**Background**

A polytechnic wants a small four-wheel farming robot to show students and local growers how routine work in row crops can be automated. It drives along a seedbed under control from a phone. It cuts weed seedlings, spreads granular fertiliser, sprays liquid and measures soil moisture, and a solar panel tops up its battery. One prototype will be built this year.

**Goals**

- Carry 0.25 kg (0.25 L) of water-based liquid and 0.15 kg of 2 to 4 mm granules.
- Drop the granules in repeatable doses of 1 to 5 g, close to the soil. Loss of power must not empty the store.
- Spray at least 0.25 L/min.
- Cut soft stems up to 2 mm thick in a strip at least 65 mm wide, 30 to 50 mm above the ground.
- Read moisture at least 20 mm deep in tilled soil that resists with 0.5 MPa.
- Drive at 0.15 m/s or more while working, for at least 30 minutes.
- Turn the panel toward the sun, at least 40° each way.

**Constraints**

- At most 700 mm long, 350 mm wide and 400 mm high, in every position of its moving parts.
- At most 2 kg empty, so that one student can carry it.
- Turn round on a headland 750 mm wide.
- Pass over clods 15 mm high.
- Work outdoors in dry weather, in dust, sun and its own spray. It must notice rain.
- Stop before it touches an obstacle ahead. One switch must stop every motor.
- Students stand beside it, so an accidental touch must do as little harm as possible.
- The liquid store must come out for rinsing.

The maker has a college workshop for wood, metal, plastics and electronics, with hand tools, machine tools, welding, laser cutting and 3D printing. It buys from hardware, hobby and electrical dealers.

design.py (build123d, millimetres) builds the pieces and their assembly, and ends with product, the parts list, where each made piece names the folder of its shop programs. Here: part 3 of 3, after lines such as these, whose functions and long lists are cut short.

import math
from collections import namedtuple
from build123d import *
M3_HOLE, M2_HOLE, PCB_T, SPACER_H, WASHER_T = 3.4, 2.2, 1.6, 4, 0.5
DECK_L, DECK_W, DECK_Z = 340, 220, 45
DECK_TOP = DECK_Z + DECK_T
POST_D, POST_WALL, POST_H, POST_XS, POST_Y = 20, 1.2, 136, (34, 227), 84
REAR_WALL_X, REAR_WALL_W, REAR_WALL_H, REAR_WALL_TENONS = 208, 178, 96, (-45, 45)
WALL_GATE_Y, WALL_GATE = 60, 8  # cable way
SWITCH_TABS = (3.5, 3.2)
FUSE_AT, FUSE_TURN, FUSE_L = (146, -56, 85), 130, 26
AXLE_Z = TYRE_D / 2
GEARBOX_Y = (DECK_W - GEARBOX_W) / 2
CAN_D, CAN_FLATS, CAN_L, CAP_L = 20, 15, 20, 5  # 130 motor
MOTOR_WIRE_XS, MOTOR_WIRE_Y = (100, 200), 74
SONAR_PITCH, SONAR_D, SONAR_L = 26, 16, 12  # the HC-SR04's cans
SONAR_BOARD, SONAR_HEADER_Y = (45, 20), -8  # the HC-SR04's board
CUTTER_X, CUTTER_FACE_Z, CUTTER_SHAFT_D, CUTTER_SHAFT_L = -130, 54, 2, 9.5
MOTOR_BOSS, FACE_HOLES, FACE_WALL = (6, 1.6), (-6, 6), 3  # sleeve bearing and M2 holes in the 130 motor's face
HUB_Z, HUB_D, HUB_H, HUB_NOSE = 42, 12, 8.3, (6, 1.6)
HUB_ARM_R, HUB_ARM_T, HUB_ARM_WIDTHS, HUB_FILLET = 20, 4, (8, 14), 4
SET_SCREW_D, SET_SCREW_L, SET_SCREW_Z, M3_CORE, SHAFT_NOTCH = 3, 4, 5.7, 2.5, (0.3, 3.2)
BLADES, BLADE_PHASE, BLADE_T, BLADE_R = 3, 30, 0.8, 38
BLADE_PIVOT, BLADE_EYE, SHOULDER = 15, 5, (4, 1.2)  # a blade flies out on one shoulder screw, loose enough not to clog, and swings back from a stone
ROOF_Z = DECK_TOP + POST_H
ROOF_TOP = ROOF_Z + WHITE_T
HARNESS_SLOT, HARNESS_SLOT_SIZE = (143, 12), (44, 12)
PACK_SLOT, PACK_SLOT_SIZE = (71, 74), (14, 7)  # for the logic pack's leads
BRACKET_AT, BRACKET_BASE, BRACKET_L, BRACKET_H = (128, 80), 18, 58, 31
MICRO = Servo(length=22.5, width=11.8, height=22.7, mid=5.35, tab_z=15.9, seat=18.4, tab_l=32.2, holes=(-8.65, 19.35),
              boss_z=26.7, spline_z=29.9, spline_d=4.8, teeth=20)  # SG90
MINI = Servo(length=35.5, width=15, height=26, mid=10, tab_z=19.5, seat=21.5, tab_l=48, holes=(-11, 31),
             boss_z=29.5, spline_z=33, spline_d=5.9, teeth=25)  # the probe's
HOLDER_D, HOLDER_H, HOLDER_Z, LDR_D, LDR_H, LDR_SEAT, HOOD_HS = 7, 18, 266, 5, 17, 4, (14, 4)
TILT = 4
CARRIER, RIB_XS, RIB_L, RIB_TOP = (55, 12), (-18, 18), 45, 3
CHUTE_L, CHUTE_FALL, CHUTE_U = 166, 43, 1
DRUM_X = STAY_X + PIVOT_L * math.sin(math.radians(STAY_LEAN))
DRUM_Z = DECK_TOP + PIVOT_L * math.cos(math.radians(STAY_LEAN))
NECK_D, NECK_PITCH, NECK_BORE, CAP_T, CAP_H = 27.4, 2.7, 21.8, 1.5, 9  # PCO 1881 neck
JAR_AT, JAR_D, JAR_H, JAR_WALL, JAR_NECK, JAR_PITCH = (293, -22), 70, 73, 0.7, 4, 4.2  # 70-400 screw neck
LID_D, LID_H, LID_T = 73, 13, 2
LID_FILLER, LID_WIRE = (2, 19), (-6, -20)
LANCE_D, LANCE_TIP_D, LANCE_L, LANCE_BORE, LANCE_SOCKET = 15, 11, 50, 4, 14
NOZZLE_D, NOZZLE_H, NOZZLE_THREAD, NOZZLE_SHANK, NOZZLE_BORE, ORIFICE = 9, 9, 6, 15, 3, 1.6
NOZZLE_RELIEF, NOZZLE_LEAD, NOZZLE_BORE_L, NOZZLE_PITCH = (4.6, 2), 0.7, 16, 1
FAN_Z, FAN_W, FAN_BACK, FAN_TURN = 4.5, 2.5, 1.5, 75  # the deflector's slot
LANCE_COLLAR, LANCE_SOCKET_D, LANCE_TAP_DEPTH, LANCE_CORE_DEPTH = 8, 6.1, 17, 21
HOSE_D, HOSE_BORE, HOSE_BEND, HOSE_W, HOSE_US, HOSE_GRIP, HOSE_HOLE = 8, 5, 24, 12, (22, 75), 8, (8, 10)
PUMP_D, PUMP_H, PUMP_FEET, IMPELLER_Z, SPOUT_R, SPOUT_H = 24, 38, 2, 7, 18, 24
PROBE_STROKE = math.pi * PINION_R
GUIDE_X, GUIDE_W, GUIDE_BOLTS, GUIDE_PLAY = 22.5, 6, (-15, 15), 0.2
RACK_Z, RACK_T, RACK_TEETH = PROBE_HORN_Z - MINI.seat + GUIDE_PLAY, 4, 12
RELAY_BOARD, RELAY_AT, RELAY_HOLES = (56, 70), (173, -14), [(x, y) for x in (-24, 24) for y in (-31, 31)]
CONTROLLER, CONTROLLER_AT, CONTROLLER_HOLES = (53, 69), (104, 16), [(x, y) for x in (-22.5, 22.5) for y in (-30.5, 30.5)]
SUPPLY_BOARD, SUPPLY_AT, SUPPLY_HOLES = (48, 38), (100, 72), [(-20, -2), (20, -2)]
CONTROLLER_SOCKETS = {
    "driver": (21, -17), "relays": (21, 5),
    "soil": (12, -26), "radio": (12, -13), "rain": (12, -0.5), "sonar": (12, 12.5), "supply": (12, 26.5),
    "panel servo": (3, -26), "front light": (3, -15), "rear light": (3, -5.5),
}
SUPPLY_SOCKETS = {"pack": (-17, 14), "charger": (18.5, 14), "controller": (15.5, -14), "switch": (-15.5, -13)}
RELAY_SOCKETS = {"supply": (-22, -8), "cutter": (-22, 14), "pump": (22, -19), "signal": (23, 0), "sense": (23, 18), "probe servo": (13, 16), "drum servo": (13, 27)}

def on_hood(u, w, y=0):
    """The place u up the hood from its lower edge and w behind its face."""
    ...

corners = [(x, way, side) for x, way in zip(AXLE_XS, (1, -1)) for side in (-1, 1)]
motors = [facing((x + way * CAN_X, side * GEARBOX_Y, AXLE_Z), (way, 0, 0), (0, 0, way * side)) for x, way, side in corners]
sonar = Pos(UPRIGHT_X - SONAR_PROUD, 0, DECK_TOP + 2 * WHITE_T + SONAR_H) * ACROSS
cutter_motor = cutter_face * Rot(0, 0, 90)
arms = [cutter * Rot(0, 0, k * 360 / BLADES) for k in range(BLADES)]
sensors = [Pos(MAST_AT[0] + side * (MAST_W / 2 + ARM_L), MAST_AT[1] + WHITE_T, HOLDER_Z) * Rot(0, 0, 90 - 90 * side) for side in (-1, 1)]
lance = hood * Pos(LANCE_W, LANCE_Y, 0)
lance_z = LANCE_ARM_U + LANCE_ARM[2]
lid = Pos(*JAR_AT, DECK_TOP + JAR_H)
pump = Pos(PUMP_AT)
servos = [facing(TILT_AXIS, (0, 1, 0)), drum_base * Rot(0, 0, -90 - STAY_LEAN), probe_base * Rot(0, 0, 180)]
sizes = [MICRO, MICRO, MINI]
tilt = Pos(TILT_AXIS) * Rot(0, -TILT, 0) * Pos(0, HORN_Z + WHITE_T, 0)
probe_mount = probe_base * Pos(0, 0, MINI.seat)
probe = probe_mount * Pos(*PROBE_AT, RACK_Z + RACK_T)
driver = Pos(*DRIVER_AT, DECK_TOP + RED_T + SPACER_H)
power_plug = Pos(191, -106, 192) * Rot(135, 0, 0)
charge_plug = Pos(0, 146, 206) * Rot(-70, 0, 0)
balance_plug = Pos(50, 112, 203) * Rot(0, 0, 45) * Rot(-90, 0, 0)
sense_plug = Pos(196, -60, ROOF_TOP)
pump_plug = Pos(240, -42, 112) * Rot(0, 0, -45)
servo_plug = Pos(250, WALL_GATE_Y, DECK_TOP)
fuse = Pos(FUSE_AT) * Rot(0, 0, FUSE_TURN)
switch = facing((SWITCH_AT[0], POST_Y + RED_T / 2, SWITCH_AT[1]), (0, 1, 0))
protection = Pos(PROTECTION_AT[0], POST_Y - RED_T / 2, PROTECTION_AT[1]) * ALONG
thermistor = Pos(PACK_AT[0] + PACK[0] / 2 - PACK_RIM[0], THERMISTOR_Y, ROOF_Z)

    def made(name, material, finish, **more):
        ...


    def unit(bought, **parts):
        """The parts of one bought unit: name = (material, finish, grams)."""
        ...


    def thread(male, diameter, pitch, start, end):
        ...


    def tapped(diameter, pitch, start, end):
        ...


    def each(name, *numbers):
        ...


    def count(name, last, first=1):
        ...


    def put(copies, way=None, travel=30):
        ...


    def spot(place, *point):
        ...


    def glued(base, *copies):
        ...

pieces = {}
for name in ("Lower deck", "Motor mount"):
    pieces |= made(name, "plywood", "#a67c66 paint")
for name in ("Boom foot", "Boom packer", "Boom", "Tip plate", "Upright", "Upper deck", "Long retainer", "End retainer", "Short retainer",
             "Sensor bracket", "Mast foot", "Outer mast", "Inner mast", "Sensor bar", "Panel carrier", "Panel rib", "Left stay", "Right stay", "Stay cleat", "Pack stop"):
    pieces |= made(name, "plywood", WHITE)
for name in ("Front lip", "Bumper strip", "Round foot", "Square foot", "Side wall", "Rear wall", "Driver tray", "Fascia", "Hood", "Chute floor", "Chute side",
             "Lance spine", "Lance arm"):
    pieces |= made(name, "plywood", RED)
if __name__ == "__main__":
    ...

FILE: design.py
    for more in (
        made("Post", "PVC", "#b9b6ad plastic"),
        *[made(name, "PETG", "black plastic") for name in ("Gearbox pad", "Post spigot", "Probe mount", "Probe pinion", "Probe rack", "Dosing spoon")],
        made("Name card", "card", "#dcdcf0 plastic"),
        made("Cutter bracket", "aluminium 5052-H32", "black paint"),
        made("Cutter hub", "aluminium 6061-T6", "#23242e paint", threads=[
            tapped(SET_SCREW_D, 0.5, (-HUB_D / 2, 0, SET_SCREW_Z), (0, 0, SET_SCREW_Z)),
            *[tapped(3, 0.5, *[Vector(BLADE_PIVOT, 0, z).rotate(Axis.Z, k * 360 / BLADES) for z in (0, HUB_ARM_T)]) for k in range(BLADES)]]),
        made("Blade", "PA6", "#c8cce0 plastic"),
        made("Sensor holder", "PETG", "#b02a35 plastic"),
        made("Sensor hood", "PETG", "black plastic"),
        made("Drum bush", "PA6", "white plastic"),
        made("Pivot pin", "brass C360", "brass"),
        made("Lance tube", "aluminium 6063-T6", "aluminium"),
        made("Lance", "PVC", "#4a4a6c plastic", threads=thread(False, NOZZLE_THREAD, NOZZLE_PITCH, LANCE_L, LANCE_L - LANCE_TAP_DEPTH)),
        made("Nozzle", "brass C360", "brass", threads=thread(True, NOZZLE_THREAD, NOZZLE_PITCH, -NOZZLE_RELIEF[1], -NOZZLE_SHANK)),
        made("Controller board", "FR4", "#1c1c22 plastic"),
        made("Supply board", "FR4", "#c8906c plastic"),
        made("Relay board", "FR4", "#a02428 plastic"),
        unit("TT gear motor 120:1, 6 V 80 rpm, 1.2 A stall", Gearbox=("ABS", "#e6c820 plastic", 10), Gearbox_motor=("steel DC01", "zinc steel", 15),
             Gearbox_motor_cap=("PA6", "black plastic", 2), Gearbox_shaft=("acetal (POM)", "white plastic", 2)),
        unit("TT wheel 65 x 26", Wheel_hub=("ABS", "#c9c432 plastic", 13), Tyre=("rubber", "#2e2e2e rubber", 17)),
        unit("DC motor 130, 6 V 9000 rpm, 1.5 A stall, M2 face holes, shaft with a flat", Cutter_motor=("steel DC01", "blackened steel", 10),
             Cutter_motor_cap=("PA6", "#e0454c plastic", 2), Cutter_rotor=("steel C45", "steel", 5)),
        unit("ultrasonic range sensor HC-SR04, 5 V", Sonar_board=("FR4", "#1f4fa0 plastic", 3), Sonar_can=("aluminium 6061-T6", "aluminium", 1.5),
             Sonar_mesh=("PA6", "black plastic", 0.1)),
        unit("SG90 micro servo, 4.8 to 6 V", **{f"{name}_servo": ("ABS", "#1c2cb4 plastic", 8) for name in ("Panel", "Drum")},
             **{f"{name}_servo_output": ("acetal (POM)", "white plastic", 0.5) for name in ("Panel", "Drum")}),
        unit("mini servo 35 x 15, metal gears, 6 V, 0.6 N m and 1.6 A at stall", Probe_servo=("ABS", "black plastic", 23), Probe_servo_output=("brass C360", "brass", 2)),
        unit("double-arm horn, 20-tooth spline", Horn=("PA6", "white plastic", 0.3)),
        unit("double-arm horn, 25-tooth spline", Probe_horn=("PA6", "black plastic", 0.4)),
        unit("upright submersible pump 6 V 2 W, 1.5 L/min, potted motor", Pump=("ABS", "white plastic", 22), Pump_impeller=("acetal (POM)", "white plastic", 5)),
        unit("dual MC33886 MOSFET H-bridge module, 5 to 28 V, 2 x 5 A, with current limit", Motor_driver=("FR4", "#b02228 plastic", 10),
             Driver_heat_sink=("aluminium 6063-T6", "black paint", 11), Driver_terminal=("PA6", "#2858c0 plastic", 0.7), Terminal_clamp=("brass C360", "brass", 0.4)),
        unit("LiPo battery 3S 11.1 V 2200 mAh", Logic_battery=("PVC", "#8fa4cc plastic", 170)),
        unit("3S protection board 12.6 V 3 A with cell balancing and temperature cut-off", Protection_board=("FR4", "#1c6c3c plastic", 4)),
        unit("NTC thermistor 10 k on a foam pad", Thermistor=("PVC", "black plastic", 0.2)),
        unit("LiPo battery 3S 11.1 V 1500 mAh 20 C, 35 x 70 x 24, with balancing protection board and thermistor", Drive_battery=("PVC", "#b4c6dc plastic", 120)),
        unit("solar panel 5 V 0.4 W, 55 x 55", Solar_panel=("FR4", "#3e414c plastic", 12)),
        unit("synchronous step-down converter module, 12 V to 6 V 10 A", Converter=("FR4", "#1f4fa0 plastic", 11)),
        unit("step-up solar charger module, 5 V to 12.6 V", Solar_charger=("FR4", "#1f4fa0 plastic", 5)),
        unit("HC-05 Bluetooth module 5 V", Radio=("FR4", "#245a8c plastic", 4)),
        unit("LM393 soil moisture comparator module 5 V", Comparator=("FR4", "#1f4fa0 plastic", 3)),
        unit("two-prong soil moisture sensor YL-69", Soil_probe=("FR4", "#2a2a22 plastic", 4)),
        unit("rain sensor board 5 V, 62 x 20", Rain_sensor=("FR4", "#e0403c plastic", 4)),
        unit("light sensor GL5528 in a 5 mm milk-white sleeve", Light_sensor=("PC", "#c8c8dc plastic", 0.4)),
        unit("in-line holder with 5 A mini blade fuse", Fuse_holder=("PVC", "black plastic", 6)),
        unit("rocker switch 21 x 15, two poles, 6 A 24 V DC", Main_switch=("PA6", "black plastic", 4)),
        unit("XT60 connector pair", Power_plug=("PA6", "#f0b840 plastic", 7)),
        unit("T connector, female", Charge_plug=("PA6", "#b8343a plastic", 2)),
        unit("JST XH connector pair, 4 pins", Balance_plug=("PA6", "white plastic", 1)),
        unit("JST SM connector pair, 2 pins", Sense_plug=("PA6", "black plastic", 0.5)),
        unit("JST SM connector pair, 2 pins, for the pump", Pump_plug=("PA6", "black plastic", 0.5)),
        unit("connector of a servo extension lead 150 mm", Servo_plug=("PA6", "black plastic", 1)),
        unit("PET bottle 300 ml, pierced", Drum_bottle=("PET", "#1f9a48 plastic", 14)),
        unit("bottle cap PCO 1881, pierced", Drum_cap=("HDPE", "#1f7a3c plastic", 2)),
        unit("PET jar 250 ml, neck 70-400", Jar=("PET", "#d4d2dc plastic", 20)),
        unit("screw lid 70-400, pierced", Jar_lid=("PP", "#a9a8dc plastic", 10)),
        unit("barbed elbow for 5 mm hose", Lid_elbow=("PP", "#1c5a48 plastic", 1)),
        unit("blind grommet 14", Bung=("rubber EPDM", "black rubber", 1.5)),
        unit("silicone hose 5 x 8", Hose=("silicone", "#d8dcdc plastic", 4)),
        unit("silicone hose 5 x 8, 56 long", Riser_hose=("silicone", "#d8dcdc plastic", 2)),
        unit("beech dowel 3 x 6", Dowel=("beech", "beech", 0.03)),
        unit("shoulder screw M3 x 4, shoulder 4 x 1.2", Blade_screw=("stainless steel 304", "stainless steel", 0.9)),
        *[unit("nylon-insert nut M2, 2.8 high", **{f"{name}_nut": ("stainless steel 304", "stainless steel", 0.18)}) for name in ("Servo", "Arm", "Probe", "Cap")],
        unit("cable tie 2.5", Hose_tie=("PA6", "black plastic", 0.1)),
        unit("nylon spacer 3.2 x 5.5 x 4", Spacer=("PA6", "white plastic", 0.1)),
        unit("washer DIN 9021 M3", Guide_washer=("steel DC01", "zinc steel", 0.35)),
    ):
        pieces |= more
    # screws and nuts are A2 stainless; the cutter's machine screws are locked with thread locker, and every nut by its nylon insert
    pieces |= {name: {"bought": size} for name, size in {
        "Motor screw": "ISO7045 M3x30", "Guide screw": "ISO7045 M3x25", "Tray screw": "ISO7045 M3x18", "Board screw": "ISO7045 M3x16", "Deck screw": "ISO7045 M3x14",
        "Servo screw": "ISO7045 M2x12", "Arm screw": "ISO7045 M2x12", "Probe screw": "ISO7045 M2x10", "Horn screw": "ISO7045 M2x6", "Cap screw": "ISO7045 M2x8",
        "Face screw": "ISO7045 M2x4", "Bracket screw": "TAPPING 2.2x9.5", "Set screw": "ISO4026 M3x4", "Motor washer": "ISO7089 M3", "Pin clip": "DIN6799 6",
        **{f"{name} nut": "ISO10511 M3" for name in ("Motor", "Guide", "Board", "Deck")}}.items()}
    for name, size in zip(("Panel", "Drum", "Probe"), sizes):
        pieces[f"{name} servo output"]["threads"] = thread(False, 2, 0.4, size.spline_z, size.spline_z - 5)
    for name in ("Servo", "Arm", "Probe", "Cap"):
        pieces[f"{name} nut"]["threads"] = thread(False, 2, 0.4, 0, 2.8)
    pieces["Cutter motor"]["threads"] = [tapped(2, 0.4, (x, 0, 0), (x, 0, FACE_WALL)) for x in FACE_HOLES]
    pieces["Blade screw"]["threads"] = thread(True, 3, 0.5, 0, -HUB_ARM_T)
    pieces["Jar"]["threads"] = thread(True, JAR_D, JAR_PITCH, JAR_H, JAR_H + LID_T - LID_H)
    pieces["Jar lid"]["threads"] = thread(False, JAR_D, JAR_PITCH, LID_T - LID_H, 0)
    pieces["Drum bottle"]["threads"] = thread(True, NECK_D, NECK_PITCH, 0, CAP_H)
    pieces["Drum cap"]["threads"] = thread(False, NECK_D, NECK_PITCH, CAP_T + CAP_H, CAP_T)
    pieces["Hose"]["tube"] = pieces["Riser hose"]["tube"] = HOSE_D

    WHEELS = ("front left wheel", "front right wheel", "rear left wheel", "rear right wheel")
    ABOVE, BELOW, FRONT, REAR, LEFT, RIGHT = (0, 0, 1), (0, 0, -1), (-1, 0, 0), (1, 0, 0), (0, -1, 0), (0, 1, 0)
    UP_HOOD, BEHIND_HOOD = tuple(on_hood(1, 0) - on_hood(0, 0)), tuple(on_hood(0, 1) - on_hood(0, 0))
    OFF_CHUTE = (math.sin(math.radians(CHUTE_FALL)), 0, math.cos(math.radians(CHUTE_FALL)))
    OFF_PANEL = (-math.sin(math.radians(TILT)), 0, math.cos(math.radians(TILT)))

    def drive_unit(k, side):
        return [{"group": f"drive {k}", "steps": [
            put([f"{name}-{k}" for name in ("Gearbox", "Gearbox motor", "Gearbox motor cap", "Gearbox shaft")]),
            put(f"Motor mount-{k}", (0, -side, 0), 15),
            put(each("Motor screw", 2 * k - 1, 2 * k), (0, side, 0), 35),
            put(each("Motor washer", 2 * k - 1, 2 * k), (0, -side, 0), 12),
            put(each("Motor nut", 2 * k - 1, 2 * k), (0, -side, 0), 12)]},
            put(f"@drive {k}", BELOW)]

    def screwed_down(boards, screws, first, last):
        return [put(count("Spacer", last, first), ABOVE), *[put(board, ABOVE) for board in boards],
                put(screws, ABOVE), put(count("Board nut", last, first), BELOW, 10)]

    order = [
        put("Lower deck-1"),
        put(count("Gearbox pad", 4), BELOW),
        *[step for k, (x, way, side) in enumerate(corners, 1) for step in drive_unit(k, side)],
        {"group": "pinion", "steps": [put("Probe pinion-1"), put("Probe horn-1", RIGHT), put(each("Arm screw", 3, 4), RIGHT), put(each("Arm nut", 3, 4), LEFT)]},
        {"group": "rack", "steps": [put("Probe rack-1"), put("Soil probe-1", LEFT), put(count("Probe screw", 2), LEFT), put(count("Probe nut", 2), RIGHT)]},
        {"group": "probe unit", "steps": [
            put("Probe mount-1"), put(["Probe servo-1", "Probe servo output-1"], RIGHT), put(each("Servo screw", 3, 4), LEFT), put(each("Servo nut", 3, 4), RIGHT),
            put("@rack", LEFT), put(count("Guide washer", 2), LEFT), put(count("Guide screw", 2), LEFT), put(count("Guide nut", 2), RIGHT),
            put("@pinion", LEFT), put("Horn screw-3", LEFT)]},
        put("@probe unit", ABOVE, 40),
        put(count("Spacer", 19, 17), ABOVE), put(count("Deck screw", 5), ABOVE, 15), put(count("Deck nut", 5), BELOW, 10),
        put("Front lip-1", FRONT),
        put("Bumper strip-1", FRONT), put("Bumper strip-2", FRONT),
        put("Driver tray-1", ABOVE),
        *screwed_down([["Motor driver-1", "Driver heat sink-1", *count("Driver terminal", 3), *count("Terminal clamp", 6)], "Converter-1", "Relay board-1"],
                      count("Tray screw", 6) + count("Board screw", 4), 1, 10),
        put("Comparator-1", ABOVE),
        put(count("Post spigot", 8, 5), ABOVE),
        put(count("Post", 4), ABOVE),
        put(count("Round foot", 2) + count("Square foot", 2), ABOVE, POST_H + 5),
        put("Rear wall-1", ABOVE), put("Side wall-1", ABOVE),
        put("Main switch-1", RIGHT), put("Protection board-1", LEFT), put("Servo plug-1", ABOVE),
        put("Boom foot-1", ABOVE), put("Boom foot-2", ABOVE), put("Upright-1", ABOVE), put("Boom packer-1", ABOVE), put("Boom-1", FRONT), put("Tip plate-1", ABOVE),
        put(["Sonar board-1", *count("Sonar can", 2), *count("Sonar mesh", 2)], REAR, 15),
        put("Cutter bracket-1", BELOW), put(count("Bracket screw", 2), BELOW, 15),
        put(["Cutter motor-1", "Cutter motor cap-1", "Cutter rotor-1"], ABOVE, 40), put(count("Face screw", 2), BELOW, 15),
        {"group": "mast", "steps": [
            put("Mast foot-1"), put("Outer mast-1", ABOVE), put("Inner mast-1", ABOVE), put("Sensor bar-1", RIGHT),
            put(count("Sensor holder", 2), ABOVE), put(count("Light sensor", 2), ABOVE), put(count("Sensor hood", 2), ABOVE),
            put(["Panel servo-1", "Panel servo output-1"], ABOVE)]},
        {"group": "upper deck", "steps": [
            put("Upper deck-1"), put(count("Post spigot", 4), BELOW), put("Fascia-1", BELOW), put("Name card-1", FRONT), put("Thermistor-1", ABOVE),
            put([*count("Long retainer", 3), "End retainer-1", *count("Short retainer", 2), *count("Pack stop", 2)], ABOVE),
            *screwed_down(["Controller board-1", "Supply board-1"], count("Board screw", 10, 5), 11, 16),
            put(["Radio-1", "Solar charger-1"], ABOVE), put("Sensor bracket-1", ABOVE), put("Rain sensor-1", ABOVE), put("@mast", ABOVE)]},
        put("@upper deck", ABOVE, 60),
        {"group": "panel", "steps": [
            put("Panel carrier-1"), put("Horn-1", LEFT), put(each("Arm screw", 1, 2), LEFT), put(each("Arm nut", 1, 2), RIGHT),
            put(count("Panel rib", 2), RIGHT), put("Solar panel-1", OFF_PANEL)]},
        put("@panel", RIGHT), put("Horn screw-1", RIGHT, 70),
        {"group": "left side", "steps": [put("Left stay-1"), put(each("Dowel", 1, 2), RIGHT), put("Chute side-1", RIGHT)]},
        {"group": "right side", "steps": [put("Right stay-1"), put(each("Dowel", 3, 4), LEFT), put("Chute side-2", LEFT)]},
        {"group": "lance", "steps": [put("Lance-1"), put("Nozzle-1", UP_HOOD)]},  # it is glued on with the nozzle's slot to the rear
        {"group": "chute", "steps": [
            put("Chute floor-1"), put("@left side", LEFT), put("@right side", RIGHT), put("Lance spine-1", OFF_CHUTE), put("Hood-1", [-v for v in BEHIND_HOOD]),
            put("Lance arm-1", UP_HOOD), put("Lance tube-1", UP_HOOD, 70), put("@lance", UP_HOOD)]},
        put("@chute", ABOVE, 60), put("Stay cleat-1", LEFT), put("Stay cleat-2", RIGHT),
        {"group": "tank", "steps": [
            put("Jar lid-1"), put(["Lid elbow-1", "Bung-2"], ABOVE), put("Riser hose-1", BELOW), put(["Pump-1", "Pump impeller-1"], BELOW), put("Jar-1", BELOW, 80)]},
        {"put": ["@tank"], "path": [[-5, 1.5, 7], [-13, 0, 5], [0, 0, 42], [0, -170, 0]]},  # it comes out the same way, by hand, to be emptied and rinsed
        {"put": ["Hose-1"], "in_place": "threaded"},
        {"put": ["Hose tie-1"], "in_place": "tied"},
        put(["Drum servo-1", "Drum servo output-1"], RIGHT), put(each("Servo screw", 1, 2), LEFT), put(each("Servo nut", 1, 2), RIGHT),
        {"group": "cap", "steps": [put("Drum cap-1"), put("Horn-2", RIGHT), put(count("Cap screw", 2), RIGHT), put(count("Cap nut", 2), LEFT)]},
        put("@cap", LEFT, 15), put("Horn screw-2", LEFT),
        {"group": "drum", "steps": [put("Drum bottle-1"), put("Drum bush-1", LEFT), put([*count("Dosing spoon", 2), "Bung-1"], ABOVE, 60)]},
        {"put": ["@drum"], "path": [[0, -CAP_H - 0.2, 0], [100 * v for v in BEHIND_HOOD]]},  # it is screwed into its cap along the last move
        put("Pivot pin-1", LEFT, 35), put("Pin clip-1", REAR, 12),
        *[put([f"Wheel hub-{k}", f"Tyre-{k}"], (0, side, 0)) for k, (x, way, side) in enumerate(corners, 1)],
        put(["Logic battery-1", "Drive battery-1"], ABOVE),
        put(["Power plug-1", "Charge plug-1", "Balance plug-1", "Sense plug-1"], ABOVE), put("Fuse holder-1", LEFT, 120),
        {"put": ["Pump plug-1"], "path": [[7, 0, 0], [0, -120, 0]]},
        {"group": "cutter", "steps": [put("Cutter hub-1"), put(count("Blade", BLADES), BELOW), put(count("Blade screw", BLADES), BELOW)]},
        put("@cutter", BELOW, 15), put("Set screw-1", spot(Rot(0, 0, BLADE_PHASE), -1, 0, 0), 8),
    ]

    def lead(d, colour, *points, moving=None):
        """A wire through the points; the first two ride on the moving body, if there is one."""
        points = [Vector(point) for point in points]
        legs = [(end - start).normalized() for start, end in zip(points, points[1:])]
        ways = [before + after for before, after in zip([Vector()] + legs, legs + [Vector()])]
        return {"d": d, "finish": f"{colour} plastic",
                "through": [[moving if moving and k < 2 else "frame", list(point), list(way.normalized())] for k, (point, way) in enumerate(zip(points, ways))]}

    def pair(d, colours, first, last, *points, between=0.35, moving=None):
        """Two wires side by side, which part by first and last to their terminals."""
        spreads = [Vector(first)] * 2 + [Vector(1, 1, 1) * between * d] * (len(points) - 4) + [Vector(last)] * 2
        return [lead(d, colour, *[Vector(point) + spread * side for point, spread in zip(points, spreads)], moving=moving) for colour, side in zip(colours, (1, -1))]

    def into(at, sockets, z):
        """For each socket of a board, the last two points of the wire that is plugged into it."""
        top = z + SPACER_H + PCB_T
        return {name: [(at[0] + x, at[1] + y, top + 12), (at[0] + x, at[1] + y, top)] for name, (x, y) in sockets.items()}

    def three_cores(across, *points):
        return [*pair(1.1, ("#5a3424", "#d8703c"), across, (0, 2.54, 0), *points, between=0.6), lead(1.1, "red", *points)]

    def servo_lead(k, end, *points):
        """A servo's own lead, 250 long at most, from the end of its case."""
        start = [spot(servos[k], sizes[k].mid + end * (sizes[k].length / 2 + out), 0, 3) for out in (0, 6)]
        return three_cores(spot(servos[k], 0, 1.1, 0) - servos[k].position, *start, *points)

    def pole(x, y):
        """The last two points of the wire on one of the main switch's tabs."""
        return [spot(switch, x * SWITCH_TABS[0], y * SWITCH_TABS[1], z) for z in (-25, -17)]

    def drop(y):
        """The way down through the slot behind the logic pack."""
        return [(PACK_SLOT[0], y, ROOF_TOP + 8), (PACK_SLOT[0], y, ROOF_Z - 5)]

    def pad(x, y):
        """The last two points of a wire that is soldered to the protection board."""
        return [spot(protection, x, y, z) for z in (8, PCB_T)]

    def riser(y):
        """The way up through the upper deck's slot."""
        return [(HARNESS_SLOT[0], y, ROOF_Z - 10), (HARNESS_SLOT[0], y, ROOF_TOP + 10)]

    def motor_leads(k, *points):
        """The rear motors lie the other way round, so their poles are too."""
        x, way, side = corners[k]
        hole, tag = MOTOR_WIRE_XS[k // 2], spot(motors[k], 0, CAN_FLATS / 2 + 1, CAN_L + 2)
        return pair(1.3, POLES, (0, 0, 4.5 * way), (2.5, 0, 0), tag, tag + Vector(0, -5 * side, 0), (hole + 7, side * (MOTOR_WIRE_Y + 1), 33), (hole, side * MOTOR_WIRE_Y, DECK_Z - 4),
                    (hole, side * MOTOR_WIRE_Y, DECK_TOP + 3), *points, spot(driver, 6, side * 27, 4), spot(driver, 6, side * 18.3 - way * 1.5, PCB_T + 2))

    POLES = ("red", "black")
    controller, supply, relays = into(CONTROLLER_AT, CONTROLLER_SOCKETS, ROOF_TOP), into(SUPPLY_AT, SUPPLY_SOCKETS, ROOF_TOP), into(RELAY_AT, RELAY_SOCKETS, DECK_TOP)
    lid_hole = [spot(lid, *LID_WIRE, z) for z in (-8, 8)]
    # Rails
    #   11.1 V logic, 0.5 A: Logic battery - all four wires of its Balance plug - Protection board (3.0 to 4.2 V a cell, balancing, Thermistor on the pack)
    #       - Supply board (1.5 A fuse) - second pole of the Main switch - diode and converter; the Solar charger's 30 mA pass the Protection board too
    #   5 V, 2 A: converter on the Supply board - Controller board - panel servo, Radio and sensors, 0.9 A at most
    #   11.1 V drive, 5 A: Drive battery, whose own protection board cuts off a short or a flat pack - Power plug - Fuse holder - first pole of the Main switch - Converter
    #   6 V, 10 A: Converter - Motor driver, 4.8 A, and Relay board, 4.4 A, with everything stalled
    # The Main switch is the stop. It cuts all nine drives and the controller, which starts again with every output off, until the phone gives a new command
    # Loads and inputs
    #   left wheels: Motor driver OUT1/2 (D3, D5); right wheels: OUT3/4 (D6, D11); 1 A a side at rated torque, 2.4 A at stall, on bridges of 5 A
    #   cutter: changeover relay K1 (D7), whose rest contact shorts the motor and so brakes it whenever power goes; 1.5 A at stall;
    #       its shunt is read at A4, and 1 A for 2 s opens K1; pump: relay K2 (D8), 0.35 A
    #   servos at stall: panel (D9) 0.65 A at 5 V; drum (D10) 0.8 A and probe (D12) 1.6 A at 6 V, from the Relay board
    #   sonar: D2, D4; radio: D0, D1; soil: A0; rain: A1; light: A2, A3; drive pack's thermistor: A5; logic pack: A6; 6 V rail, whose loss clears all commands: A7; buzzer: D13
    # Plus is pin 1 of each two-pole power plug. On the Relay board the supply's plug is a JST VH, the cutter's an XA and the pump's a PH, so that none fits another's socket;
    #   on the Controller board the sonar's is a PH, beside the supply's XH
    cables = [
        # logic supply and charging
        lead(3.4, "black", (26, 82, 202), (22, 90, 202), (8, 100, 202), (-1, 114, 202), (-3, 131, 202), spot(charge_plug, -3, 0, -6)),
        lead(3.4, "red", (26, 82, 196), (22, 90, 196), (8, 100, 195), (1, 114, 196), (3, 131, 200), spot(charge_plug, 3, 0, -6)),
        lead(3, "black", (60, 82, 200), (61, 94, 200), spot(balance_plug, 0, 0, -12), spot(balance_plug, 0, 0, -6.5)),
        *[wire for colours, y, shift in ((("#2f7f9f", "black"), 4, -1.8), (("#2f7f9f", "#44485c"), -4, 1.8))  # the cells' four taps
          for wire in pair(1.3, colours, (0.9, 0.9, 0), (0, 0, 1.5), spot(balance_plug, -1.4 * shift, 0, 6.5), spot(balance_plug, -1.4 * shift, -2, 12),
                           (46 - shift, 123, 214), (58 - shift / 2, 120, 223 + shift / 2), (72, 113, 225 + shift / 2), (74, 92, 216 + shift), *drop(77 + shift), (71, 72, 170), *pad(-22, y))],
        *pair(1.6, POLES[::-1], (0, 0, 3), (1.25, 0, 0), *pad(22, 0)[::-1], (104, 64, 168), (76, 68, 172), *drop(72)[::-1], (76, 80, 214), *supply["pack"]),
        *pair(1, ("black", "black"), (0, 1, 0), (1.25, 0, 0), spot(thermistor, -3, 0, 0), spot(thermistor, -3, 0, -8), (70, 62, 166), *pad(-10, -7)),
        *pair(1.6, ("red", "red"), (1.25, 0, 0), (SWITCH_TABS[0], 0, 0), *supply["switch"][::-1], (77, 64, 210), *drop(69.5), (84, 58, 166), (140, 52, 150), *pole(0, -1)),
        *pair(1.4, POLES, (0, 2, 0), (0, 4, 0), spot(tilt, -11, 36, RIB_TOP), spot(tilt, -11, 35, -10), (92, 8, 272), (92, -14, 270), (102, -26, 285),
              (126, -26, 286), (140, -23, 277), (148, -30, 265), (158, -48, 257), (181, -62, 234), (184, -66, 213), (173, -66, 197), (154, -67, 194), (125, -62, 194), (98, -56, 194),
              (86, -42, 203), (86, -10, 224), (112, 36, 236), (136, 53, 216), (140, 54, 201), (140, 54, ROOF_TOP + PCB_T), moving="panel"),
        lead(6, "black", (156, -67, 194), (125, -62, 194), (98, -56, 194)),  # tape round the panel's leads
        *pair(1.3, POLES, (0, 4, 0), (-1.25, 0, 0), (172, 54, ROOF_TOP + PCB_T), (172, 54, 201), (156, 64, 211), (128, 69, 215), (120, 80, 216), *supply["charger"], between=0.6),
        lead(2.4, "white", *supply["controller"][::-1], (114, 56, 230), (103, 55, 244), (90, 57, 237), (83, 52, 223), (92, 45, 214), (108, 42, 216),
             *controller["supply"]),
        # drive supply
        lead(3.4, "black", (211, -27, 210), (211, -31, 211), (211, -38, 212), (205, -60, 208), (197, -85, 206), spot(power_plug, 3.6, 0, -14),
             spot(power_plug, 3.6, 0, -8)),
        lead(3.4, "#8a2028", (206, -27, 210), (206, -31, 210.5), (206, -38, 211), (200, -60, 204), (190, -84, 204), spot(power_plug, -3.6, 0, -14),
             spot(power_plug, -3.6, 0, -8)),
        # plus, through fuse and switch
        lead(2, "#e4dc8c", spot(power_plug, -3.6, 0, 8), spot(power_plug, -5, 0, 13), (183, -116, 170), (193, -114, 150), (202, -112, 115), (200, -112, 90),
             (187, -106, 84), spot(fuse, -43, 0, 0), spot(fuse, -FUSE_L / 2, 0, 0)),
        lead(3.5, "#4a4e52", spot(fuse, -43, 0, 0), spot(fuse, -FUSE_L / 2, 0, 0)),  # sleeve on the holder's lead
        lead(2, "red", spot(fuse, FUSE_L / 2, 0, 0), spot(fuse, FUSE_L / 2 + 8, 0, 0), (124, -10, 102), (136, 34, 126), (158, 50, 131), *pole(-1, 1)),
        lead(2, "red", *pole(1, 1)[::-1], (166, 44, 130), (148, 20, 114), (114, -20, 96), (94, -33, 82), (88.5, -35, 68), (88.5, -35, 57.6)),
        # minus, unbroken
        lead(2, "white", spot(power_plug, 3.6, 0, 8), spot(power_plug, 4.5, 0, 13), (204, -116, 156), (203, -112, 122), (194, -106, 103), (179, -97, 97),
             (155, -84, 100), (124, -62, 97), (102, -50, 90), (90, -42, 78), (88.5, -41, 68), (88.5, -41, 57.6)),
        # 6 V
        *pair(2, POLES, (0, 4, 0), (0, 2.5, 0), (129.5, -35, 57.6), (129.5, -35, 68), (136, -26, 76), (143, -11, 69), spot(driver, 28, -7, 4), spot(driver, 17, -7, PCB_T + 2)),
        *pair(2, POLES, (0, 4, 0), (0, -2, 0), (129.5, -35, 57.6), (130, -35, 66), (141, -28, 76), *relays["supply"], between=0.6),
        # the drive pack's thermistor
        *pair(1.4, ("black", "white"), (1.5, 0, 0), (1.25, 0, 0), (191, -27, 199), (191, -33, 200), (196, -43, 198), spot(sense_plug, 0, 10, 3),
              spot(sense_plug, 0, 4.5, 2.5)),
        *pair(1, ("black", "white"), (1.25, 0, 0), (0, 1.25, 0), spot(sense_plug, 0, -4.5, 2.5), spot(sense_plug, 1, -9, 4), (206, -72, 211), (219, -76, 215),
              (229, -87, 209), (232, -98, 192), (224, -99, 178), (196, -80, 178), (168, -74, 170), (167, -75, 128), (177, -68, 82), (190, -30, 84), *relays["sense"]),
        # motors
        *motor_leads(0, (105, -83, 55), (117, -87, 53), (123, -79, 54), (134, -75, 55), (134, -54, 68), (120, -30, 76)),
        *motor_leads(1, (100, 62, 61), (108, 43, 64)),
        *motor_leads(2, (194, -85, 56), (168, -89, 53), (144, -80, 54), (137, -74, 56), (137, -55, 68), (122, -31, 78)),
        lead(8, "black", (122, -79, 54), (133, -77, 54), (144, -80, 54)),  # tape round the left motors' leads
        *motor_leads(3, (192, 71, 59), (152, 66, 60), (141, 55, 64), (126, 40, 65)),
        *pair(1.2, ("black", "#8c8c8c"), (0, 4.5, 0), (0, 1.25, 0), spot(cutter_motor, 0, CAN_FLATS / 2 + 1, CAN_L + 2), spot(cutter_motor, 0, 11, CAN_L + 9),
              (-133, 6, 88), (-120, 13, 82), (-103, 12, 78), (-94, 24, 85), (-78, 32, 83), (-54, 33, 77), (-30, 29, 70), (0, 29, 62), (30, 31, 53), (70, 42, 54), (110, 44, 70),
              (142, 24, 80), *relays["cutter"]),
        *pair(1.3, POLES, (1, 0, 0), (0.9, -0.9, 0), spot(pump, 0, -6, PUMP_H), spot(pump, 0, -7, PUMP_H + 8), *lid_hole, (276, -40, 139), (258, -28, 126),
              spot(pump_plug, 0, 10, 2.5), spot(pump_plug, 0, 4.5, 2.5)),
        *pair(1.3, POLES, (0.9, -0.9, 0), (0, 1, 0), spot(pump_plug, 0, -4.5, 2.5), spot(pump_plug, 0, -10, 2.5), (218, -62, 104), (214, -76, 99), (214, -89, 97),
              (209, -95, 97), (203, -88, 100), (203, -70, 107), (202, -51, 114), (199, -38, 106), *relays["pump"]),
        lead(8, "black", (203, -88, 100), (203, -70, 107), (202, -51, 114)),  # sleeve on the pump's lead
        # servos
        *servo_lead(0, -1, (93, -53, 287), (82, -50, 273), (79, -47, 255), (81, -46, 236), (76, -46, 223), (69, -49, 213), (69, -55, 198), (75, -59, 193),
                    (83, -53, 197), (89, -45, 207), (96, -35, 217), (103, -20, 217), *controller["panel servo"]),
        *servo_lead(1, 1, (338, 112, 116), (313, 108, 112), (300, 94, 100), (290, 72, 66), spot(servo_plug, 22, 0, 2), spot(servo_plug, 14, 0, 1.4)),
        *three_cores((0, 2.54, 0), spot(servo_plug, -14, 0, 2), spot(servo_plug, -20, 0, 2), (REAR_WALL_X + 10, WALL_GATE_Y, 53), (REAR_WALL_X - 3, WALL_GATE_Y, 53),
                     (202, 52, 64), (202, 32, 78), *relays["drum servo"]),  # extension lead
        *servo_lead(2, 1, (122, 66, 98), (124, 44, 90), (150, 16, 86), (178, 4, 78), *relays["probe servo"]),
        # sensors and signals
        *pair(1.2, ("#a03038", "black"), (1.25, 0, 0), (0, 1.25, 0), spot(probe, 0, 0, PCB_T + 1.25), spot(probe, 0, 6, 7), (186, 29, 104), (178, 24, 116), (166, 25, 102),
              (155, 28, 82), (140, 44, 74), (134.5, 60, 74), (134.5, 66, 67), (134.5, 66, 58.6), moving="probe"),
        lead(2.2, "#6a6a6a", (109.5, 66, 58.6), (109.5, 66, 70), (130, 34, 122), *riser(3), (134, -4, 224), (120, -10, 219), *controller["soil"]),
        lead(2.4, "#5a5a5a", spot(sonar, 0, SONAR_HEADER_Y, SONAR_L + PCB_T + 8), spot(sonar, 0, SONAR_HEADER_Y, 32), (76, 14, 110), (126, 28, 150), *riser(29), (135, 29, 214),
             *controller["sonar"]),
        lead(3, "#3a3a44", spot(driver, 18, 8, PCB_T + 8.5), spot(driver, 18, 8, 24), (140, -2, 130), *riser(-4), (134, -2, 216), *controller["driver"]),
        lead(3.6, "#3a3a44", *relays["signal"][::-1], (184, -4, 110), (152, 8, 150), *riser(10), (135, 13, 215), *controller["relays"]),
        lead(2.2, "black", (163, 21.5, ROOF_TOP + 4.1), (163, 21.5, 206), (150, 12, 226), (126, 5, 224), *controller["radio"]),
        lead(2.2, "#7a2430", (189, BRACKET_AT[1], 223.9), (196, 78, 224), (196, 62, 228), (160, 40, 234), (124, 20, 226), *controller["rain"]),
        *pair(1.1, ("#c04030", "#c8c880"), (0.6, 0, 0), (0, 1.25, 0), spot(sensors[0], 0, 0, HOLDER_H - LDR_SEAT), spot(sensors[0], 0, 0, -3), (76, -35, 243),
              (77, -28, 225), (74, -21, 232), (76, -21, 252), (84, -8, 252), (100, 0, 224), *controller["front light"]),
        *pair(1.1, ("#7a2430", "black"), (0.6, 0, 0), (0, 1.25, 0), spot(sensors[1], 0, 0, HOLDER_H - LDR_SEAT), spot(sensors[1], 0, 0, -3), (161, -29, 243),
              (156, -20, 226), (136, -6, 234), (112, 8, 228), *controller["rear light"]),
    ]

    BLADE_NAMES = [f"blade {k}" for k in range(1, BLADES + 1)]
    servo_drive = {"rated": 0.05, "peak": 0.16, "speed": 600}
    product = {
        "name": "Smart Agro Robot",
        "yearly": 1,  # a student prototype
        "pieces": pieces,
        "bodies": {
            "frame": ["Lower deck-1"],
            **{name: [f"Gearbox shaft-{k}", f"Wheel hub-{k}", f"Tyre-{k}"] for k, name in enumerate(WHEELS, 1)},
            "cutter": ["Cutter rotor-1", "Cutter hub-1", "Set screw-1", *count("Blade screw", BLADES)],
            **{name: [f"Blade-{k}"] for k, name in enumerate(BLADE_NAMES, 1)},
            "panel": ["Panel servo output-1", "Horn-1", "Horn screw-1", *each("Arm screw", 1, 2), *each("Arm nut", 1, 2),
                      "Panel carrier-1", *count("Panel rib", 2), "Solar panel-1"],
            "drum": ["Drum servo output-1", "Horn-2", "Horn screw-2", "Drum cap-1", *count("Cap screw", 2), *count("Cap nut", 2),
                     "Drum bottle-1", *count("Dosing spoon", 2), "Drum bush-1", "Bung-1"],
            "pinion": ["Probe servo output-1", "Probe horn-1", "Horn screw-3", *each("Arm screw", 3, 4), *each("Arm nut", 3, 4), "Probe pinion-1"],
            "probe": ["Probe rack-1", "Soil probe-1", *count("Probe screw", 2), *count("Probe nut", 2)],
            "impeller": ["Pump impeller-1"],
        },
        "joins": [  # glue: waterproof PVA between sheets, epoxy on metal and plastics, and hot glue, which peels off, under bought parts
            *glued("Lower deck-1", "Front lip-1", *count("Motor mount", 4), *count("Gearbox pad", 4), *count("Round foot", 2), *count("Square foot", 2),
                   "Side wall-1", "Rear wall-1", "Boom foot-1", "Left stay-1", "Right stay-1", *count("Stay cleat", 2), *count("Post spigot", 8, 5), "Comparator-1", "Servo plug-1"),
            *glued("Front lip-1", *count("Bumper strip", 2)), *glued("Bumper strip-1", "Bumper strip-2"),
            *glued("Round foot-1", "Post-1"), *glued("Square foot-1", "Post-2"), *glued("Round foot-2", "Post-3"), *glued("Square foot-2", "Post-4"),
            *[[f"Post spigot-{k + end}", f"Post-{k}", "glue"] for k in range(1, 5) for end in (0, 4)],
            *glued("Side wall-1", "Rear wall-1", "Protection board-1", "Main switch-1"),
            *glued("Boom foot-2", "Boom foot-1", "Upright-1", "Boom packer-1"),
            *glued("Boom-1", "Boom packer-1", "Upright-1", "Tip plate-1", *count("Bumper strip", 2)),
            *glued("Upright-1", *count("Sonar can", 2)),
            *glued("Upper deck-1", *count("Post", 4), *count("Post spigot", 4), "Side wall-1", "Fascia-1", *count("Long retainer", 3), "End retainer-1",
                   *count("Short retainer", 2), *count("Pack stop", 2), "Sensor bracket-1", "Mast foot-1", "Outer mast-1", "Inner mast-1",
                   "Radio-1", "Solar charger-1", "Sense plug-1", "Thermistor-1"),
            *glued("Fascia-1", "Name card-1"), *glued("Sensor bracket-1", "Rain sensor-1"),
            *glued("Inner mast-1", "Mast foot-1", "Outer mast-1", "Sensor bar-1", "Panel servo-1"), *glued("Outer mast-1", "Mast foot-1", "Panel servo-1"),
            *[[f"{name}-{k}", f"Sensor holder-{k}", "glue"] for name in ("Light sensor", "Sensor hood") for k in (1, 2)], *glued("Sensor bar-1", *count("Sensor holder", 2)),
            *glued("Panel carrier-1", *count("Panel rib", 2)), *glued("Solar panel-1", *count("Panel rib", 2)),
            *glued("Left stay-1", "Stay cleat-1", "Chute side-1", *each("Dowel", 1, 2)), *glued("Right stay-1", "Stay cleat-2", "Chute side-2", *each("Dowel", 3, 4)),
            *glued("Chute floor-1", *count("Chute side", 2), "Lance spine-1"), *glued("Hood-1", *count("Chute side", 2), "Lance spine-1"),
            *glued("Lance arm-1", "Lance spine-1", "Lance tube-1", "Lance-1"), *glued("Lance tube-1", "Lance-1"),
            *glued("Drum bottle-1", "Drum bush-1", *count("Dosing spoon", 2)),
            ["Bung-1", "Drum bottle-1", "snap"], ["Bung-2", "Jar lid-1", "snap"],
            ["Riser hose-1", "Pump-1", "press"], ["Riser hose-1", "Lid elbow-1", "press"],
            ["Hose-1", "Lid elbow-1", "press"], ["Hose-1", "Lance tube-1", "press"], ["Hose tie-1", "Hose-1", "clamp"],
            *[[f"Wheel hub-{k}", f"Gearbox shaft-{k}", "press"] for k in range(1, 5)],
            ["Horn-1", "Panel servo output-1", "press"], ["Horn-2", "Drum servo output-1", "press"], ["Probe horn-1", "Probe servo output-1", "press"],
            ["Logic battery-1", "Upper deck-1", "rests"], ["Drive battery-1", "Upper deck-1", "rests"],
            ["Jar-1", "Lower deck-1", "rests"], ["Pump-1", "Jar-1", "rests"],
        ],

        "joints": [
            *[{"name": name, "type": "hinge", "on": "frame", "moves": name, "at": [x, side * GEARBOX_Y, AXLE_Z], "axis": [0, -1, 0]}
              for name, (x, way, side) in zip(WHEELS, corners)],
            {"name": "cutter", "type": "hinge", "on": "frame", "moves": "cutter", "at": [CUTTER_X, 0, CUTTER_FACE_Z], "axis": [0, 0, 1]},
            *[{"name": name, "type": "hinge", "on": "cutter", "moves": name, "at": list(spot(arm, BLADE_PIVOT, 0, BLADE_T / 2 - SHOULDER[1])), "axis": [0, 0, 1], "slack": True}
              for name, arm in zip(BLADE_NAMES, arms)],
            {"name": "panel tilt", "type": "hinge", "on": "frame", "moves": "panel", "at": list(spot(servos[0], 0, 0, MICRO.height)), "axis": [0, 1, 0], "range": [TILT - 90, TILT + 90]},
            {"name": "drum", "type": "hinge", "on": "frame", "moves": "drum", "at": list(spot(servos[1], 0, 0, MICRO.height)), "axis": [0, 1, 0], "range": [0, 180]},
            {"name": "probe dip", "type": "hinge", "on": "frame", "moves": "pinion", "at": list(spot(servos[2], 0, 0, MINI.height)), "axis": [0, 1, 0], "range": [0, 180]},
            {"name": "probe stroke", "type": "slide", "on": "frame", "moves": "probe", "at": list(spot(probe_mount, GUIDE_X, 0, RACK_Z + RACK_T / 2)), "axis": [0, 0, -1],
             "range": [0, PROBE_STROKE]},
            {"name": "pump", "type": "hinge", "on": "frame", "moves": "impeller", "at": list(spot(pump, 0, 0, IMPELLER_Z)), "axis": [0, 0, 1]},
        ],
        "couples": [{"follows": "probe stroke", "drive": "probe dip", "ratio": PROBE_STROKE / 180, "between": ["Probe rack-1", "Probe pinion-1"]}],
        "stops": [{"joint": "probe stroke", "at": at, "between": ["Probe rack-1", "Probe mount-1"]} for at in (0, PROBE_STROKE)],
        "drives": [
            *[{"joint": name, "by": [f"Gearbox-{k}", f"Gearbox shaft-{k}"], "rated": 0.07, "peak": 0.18, "speed": 480} for k, name in enumerate(WHEELS, 1)],
            {"joint": "cutter", "by": ["Cutter motor-1", "Cutter rotor-1"], "rated": 0.001, "peak": 0.005, "speed": 54000},
            {"joint": "panel tilt", "by": ["Panel servo-1", "Panel servo output-1"], **servo_drive},
            {"joint": "drum", "by": ["Drum servo-1", "Drum servo output-1"], **servo_drive},
            {"joint": "probe dip", "by": ["Probe servo-1", "Probe servo output-1"], "rated": 0.2, "peak": 0.6, "speed": 500},
            {"joint": "pump", "by": ["Pump-1", "Pump impeller-1"], "rated": 0.0008, "peak": 0.003, "speed": 42000},
        ],
        "tools": [{"on": "Drum bottle-1", "at": [DRUM_X, 0, DRUM_Z], "payload_kg": 0.15}, {"on": "Jar-1", "at": [*JAR_AT, DECK_TOP + JAR_H / 2], "payload_kg": 0.25}],
        "rolls": {"along": [-1, 0, 0], "wheels": [[name, f"Tyre-{k}"] for k, name in enumerate(WHEELS, 1)]},
        "digs": ["Soil probe-1"],
        "carries": [{"on": ["Jar-1"], "newtons": 2.5}, {"on": ["Drum bottle-1"], "newtons": 1.5}],
        "cables": cables,
        "order": order,
        "show": [
            {"move": {"probe dip": 180, "panel tilt": 50}, "seconds": 1},
            {"move": {"probe dip": 0}, "seconds": 0.6},
            {"move": {"roll": 150, "cutter": 1800, "panel tilt": -45}, "seconds": 1.5, "steady": True},
            {"move": {"roll": 300, "cutter": 3600, "pump": 2160, "drum": 180}, "seconds": 1.8, "steady": True},
            {"move": {"roll": 380, "cutter": 4680, "drum": 0, "panel tilt": 0}, "seconds": 1.1},
        ],
        "spec": {
            "grams": 1620,
            "volts": 11.1,
            "work": [{"drive": "probe dip", "by": "motor", "out": "probe stroke", "travel": 42, "newtons": 10, "rated": 200}],
            "flows": [{"of": "water", "bar": 0.1, "in": list(spot(pump, 0, 0, PUMP_FEET + 0.5)), "out": list(spot(lance, 0, 0, lance_z + LANCE_L + FAN_Z)), "bore": 1.5}],
        },
    }
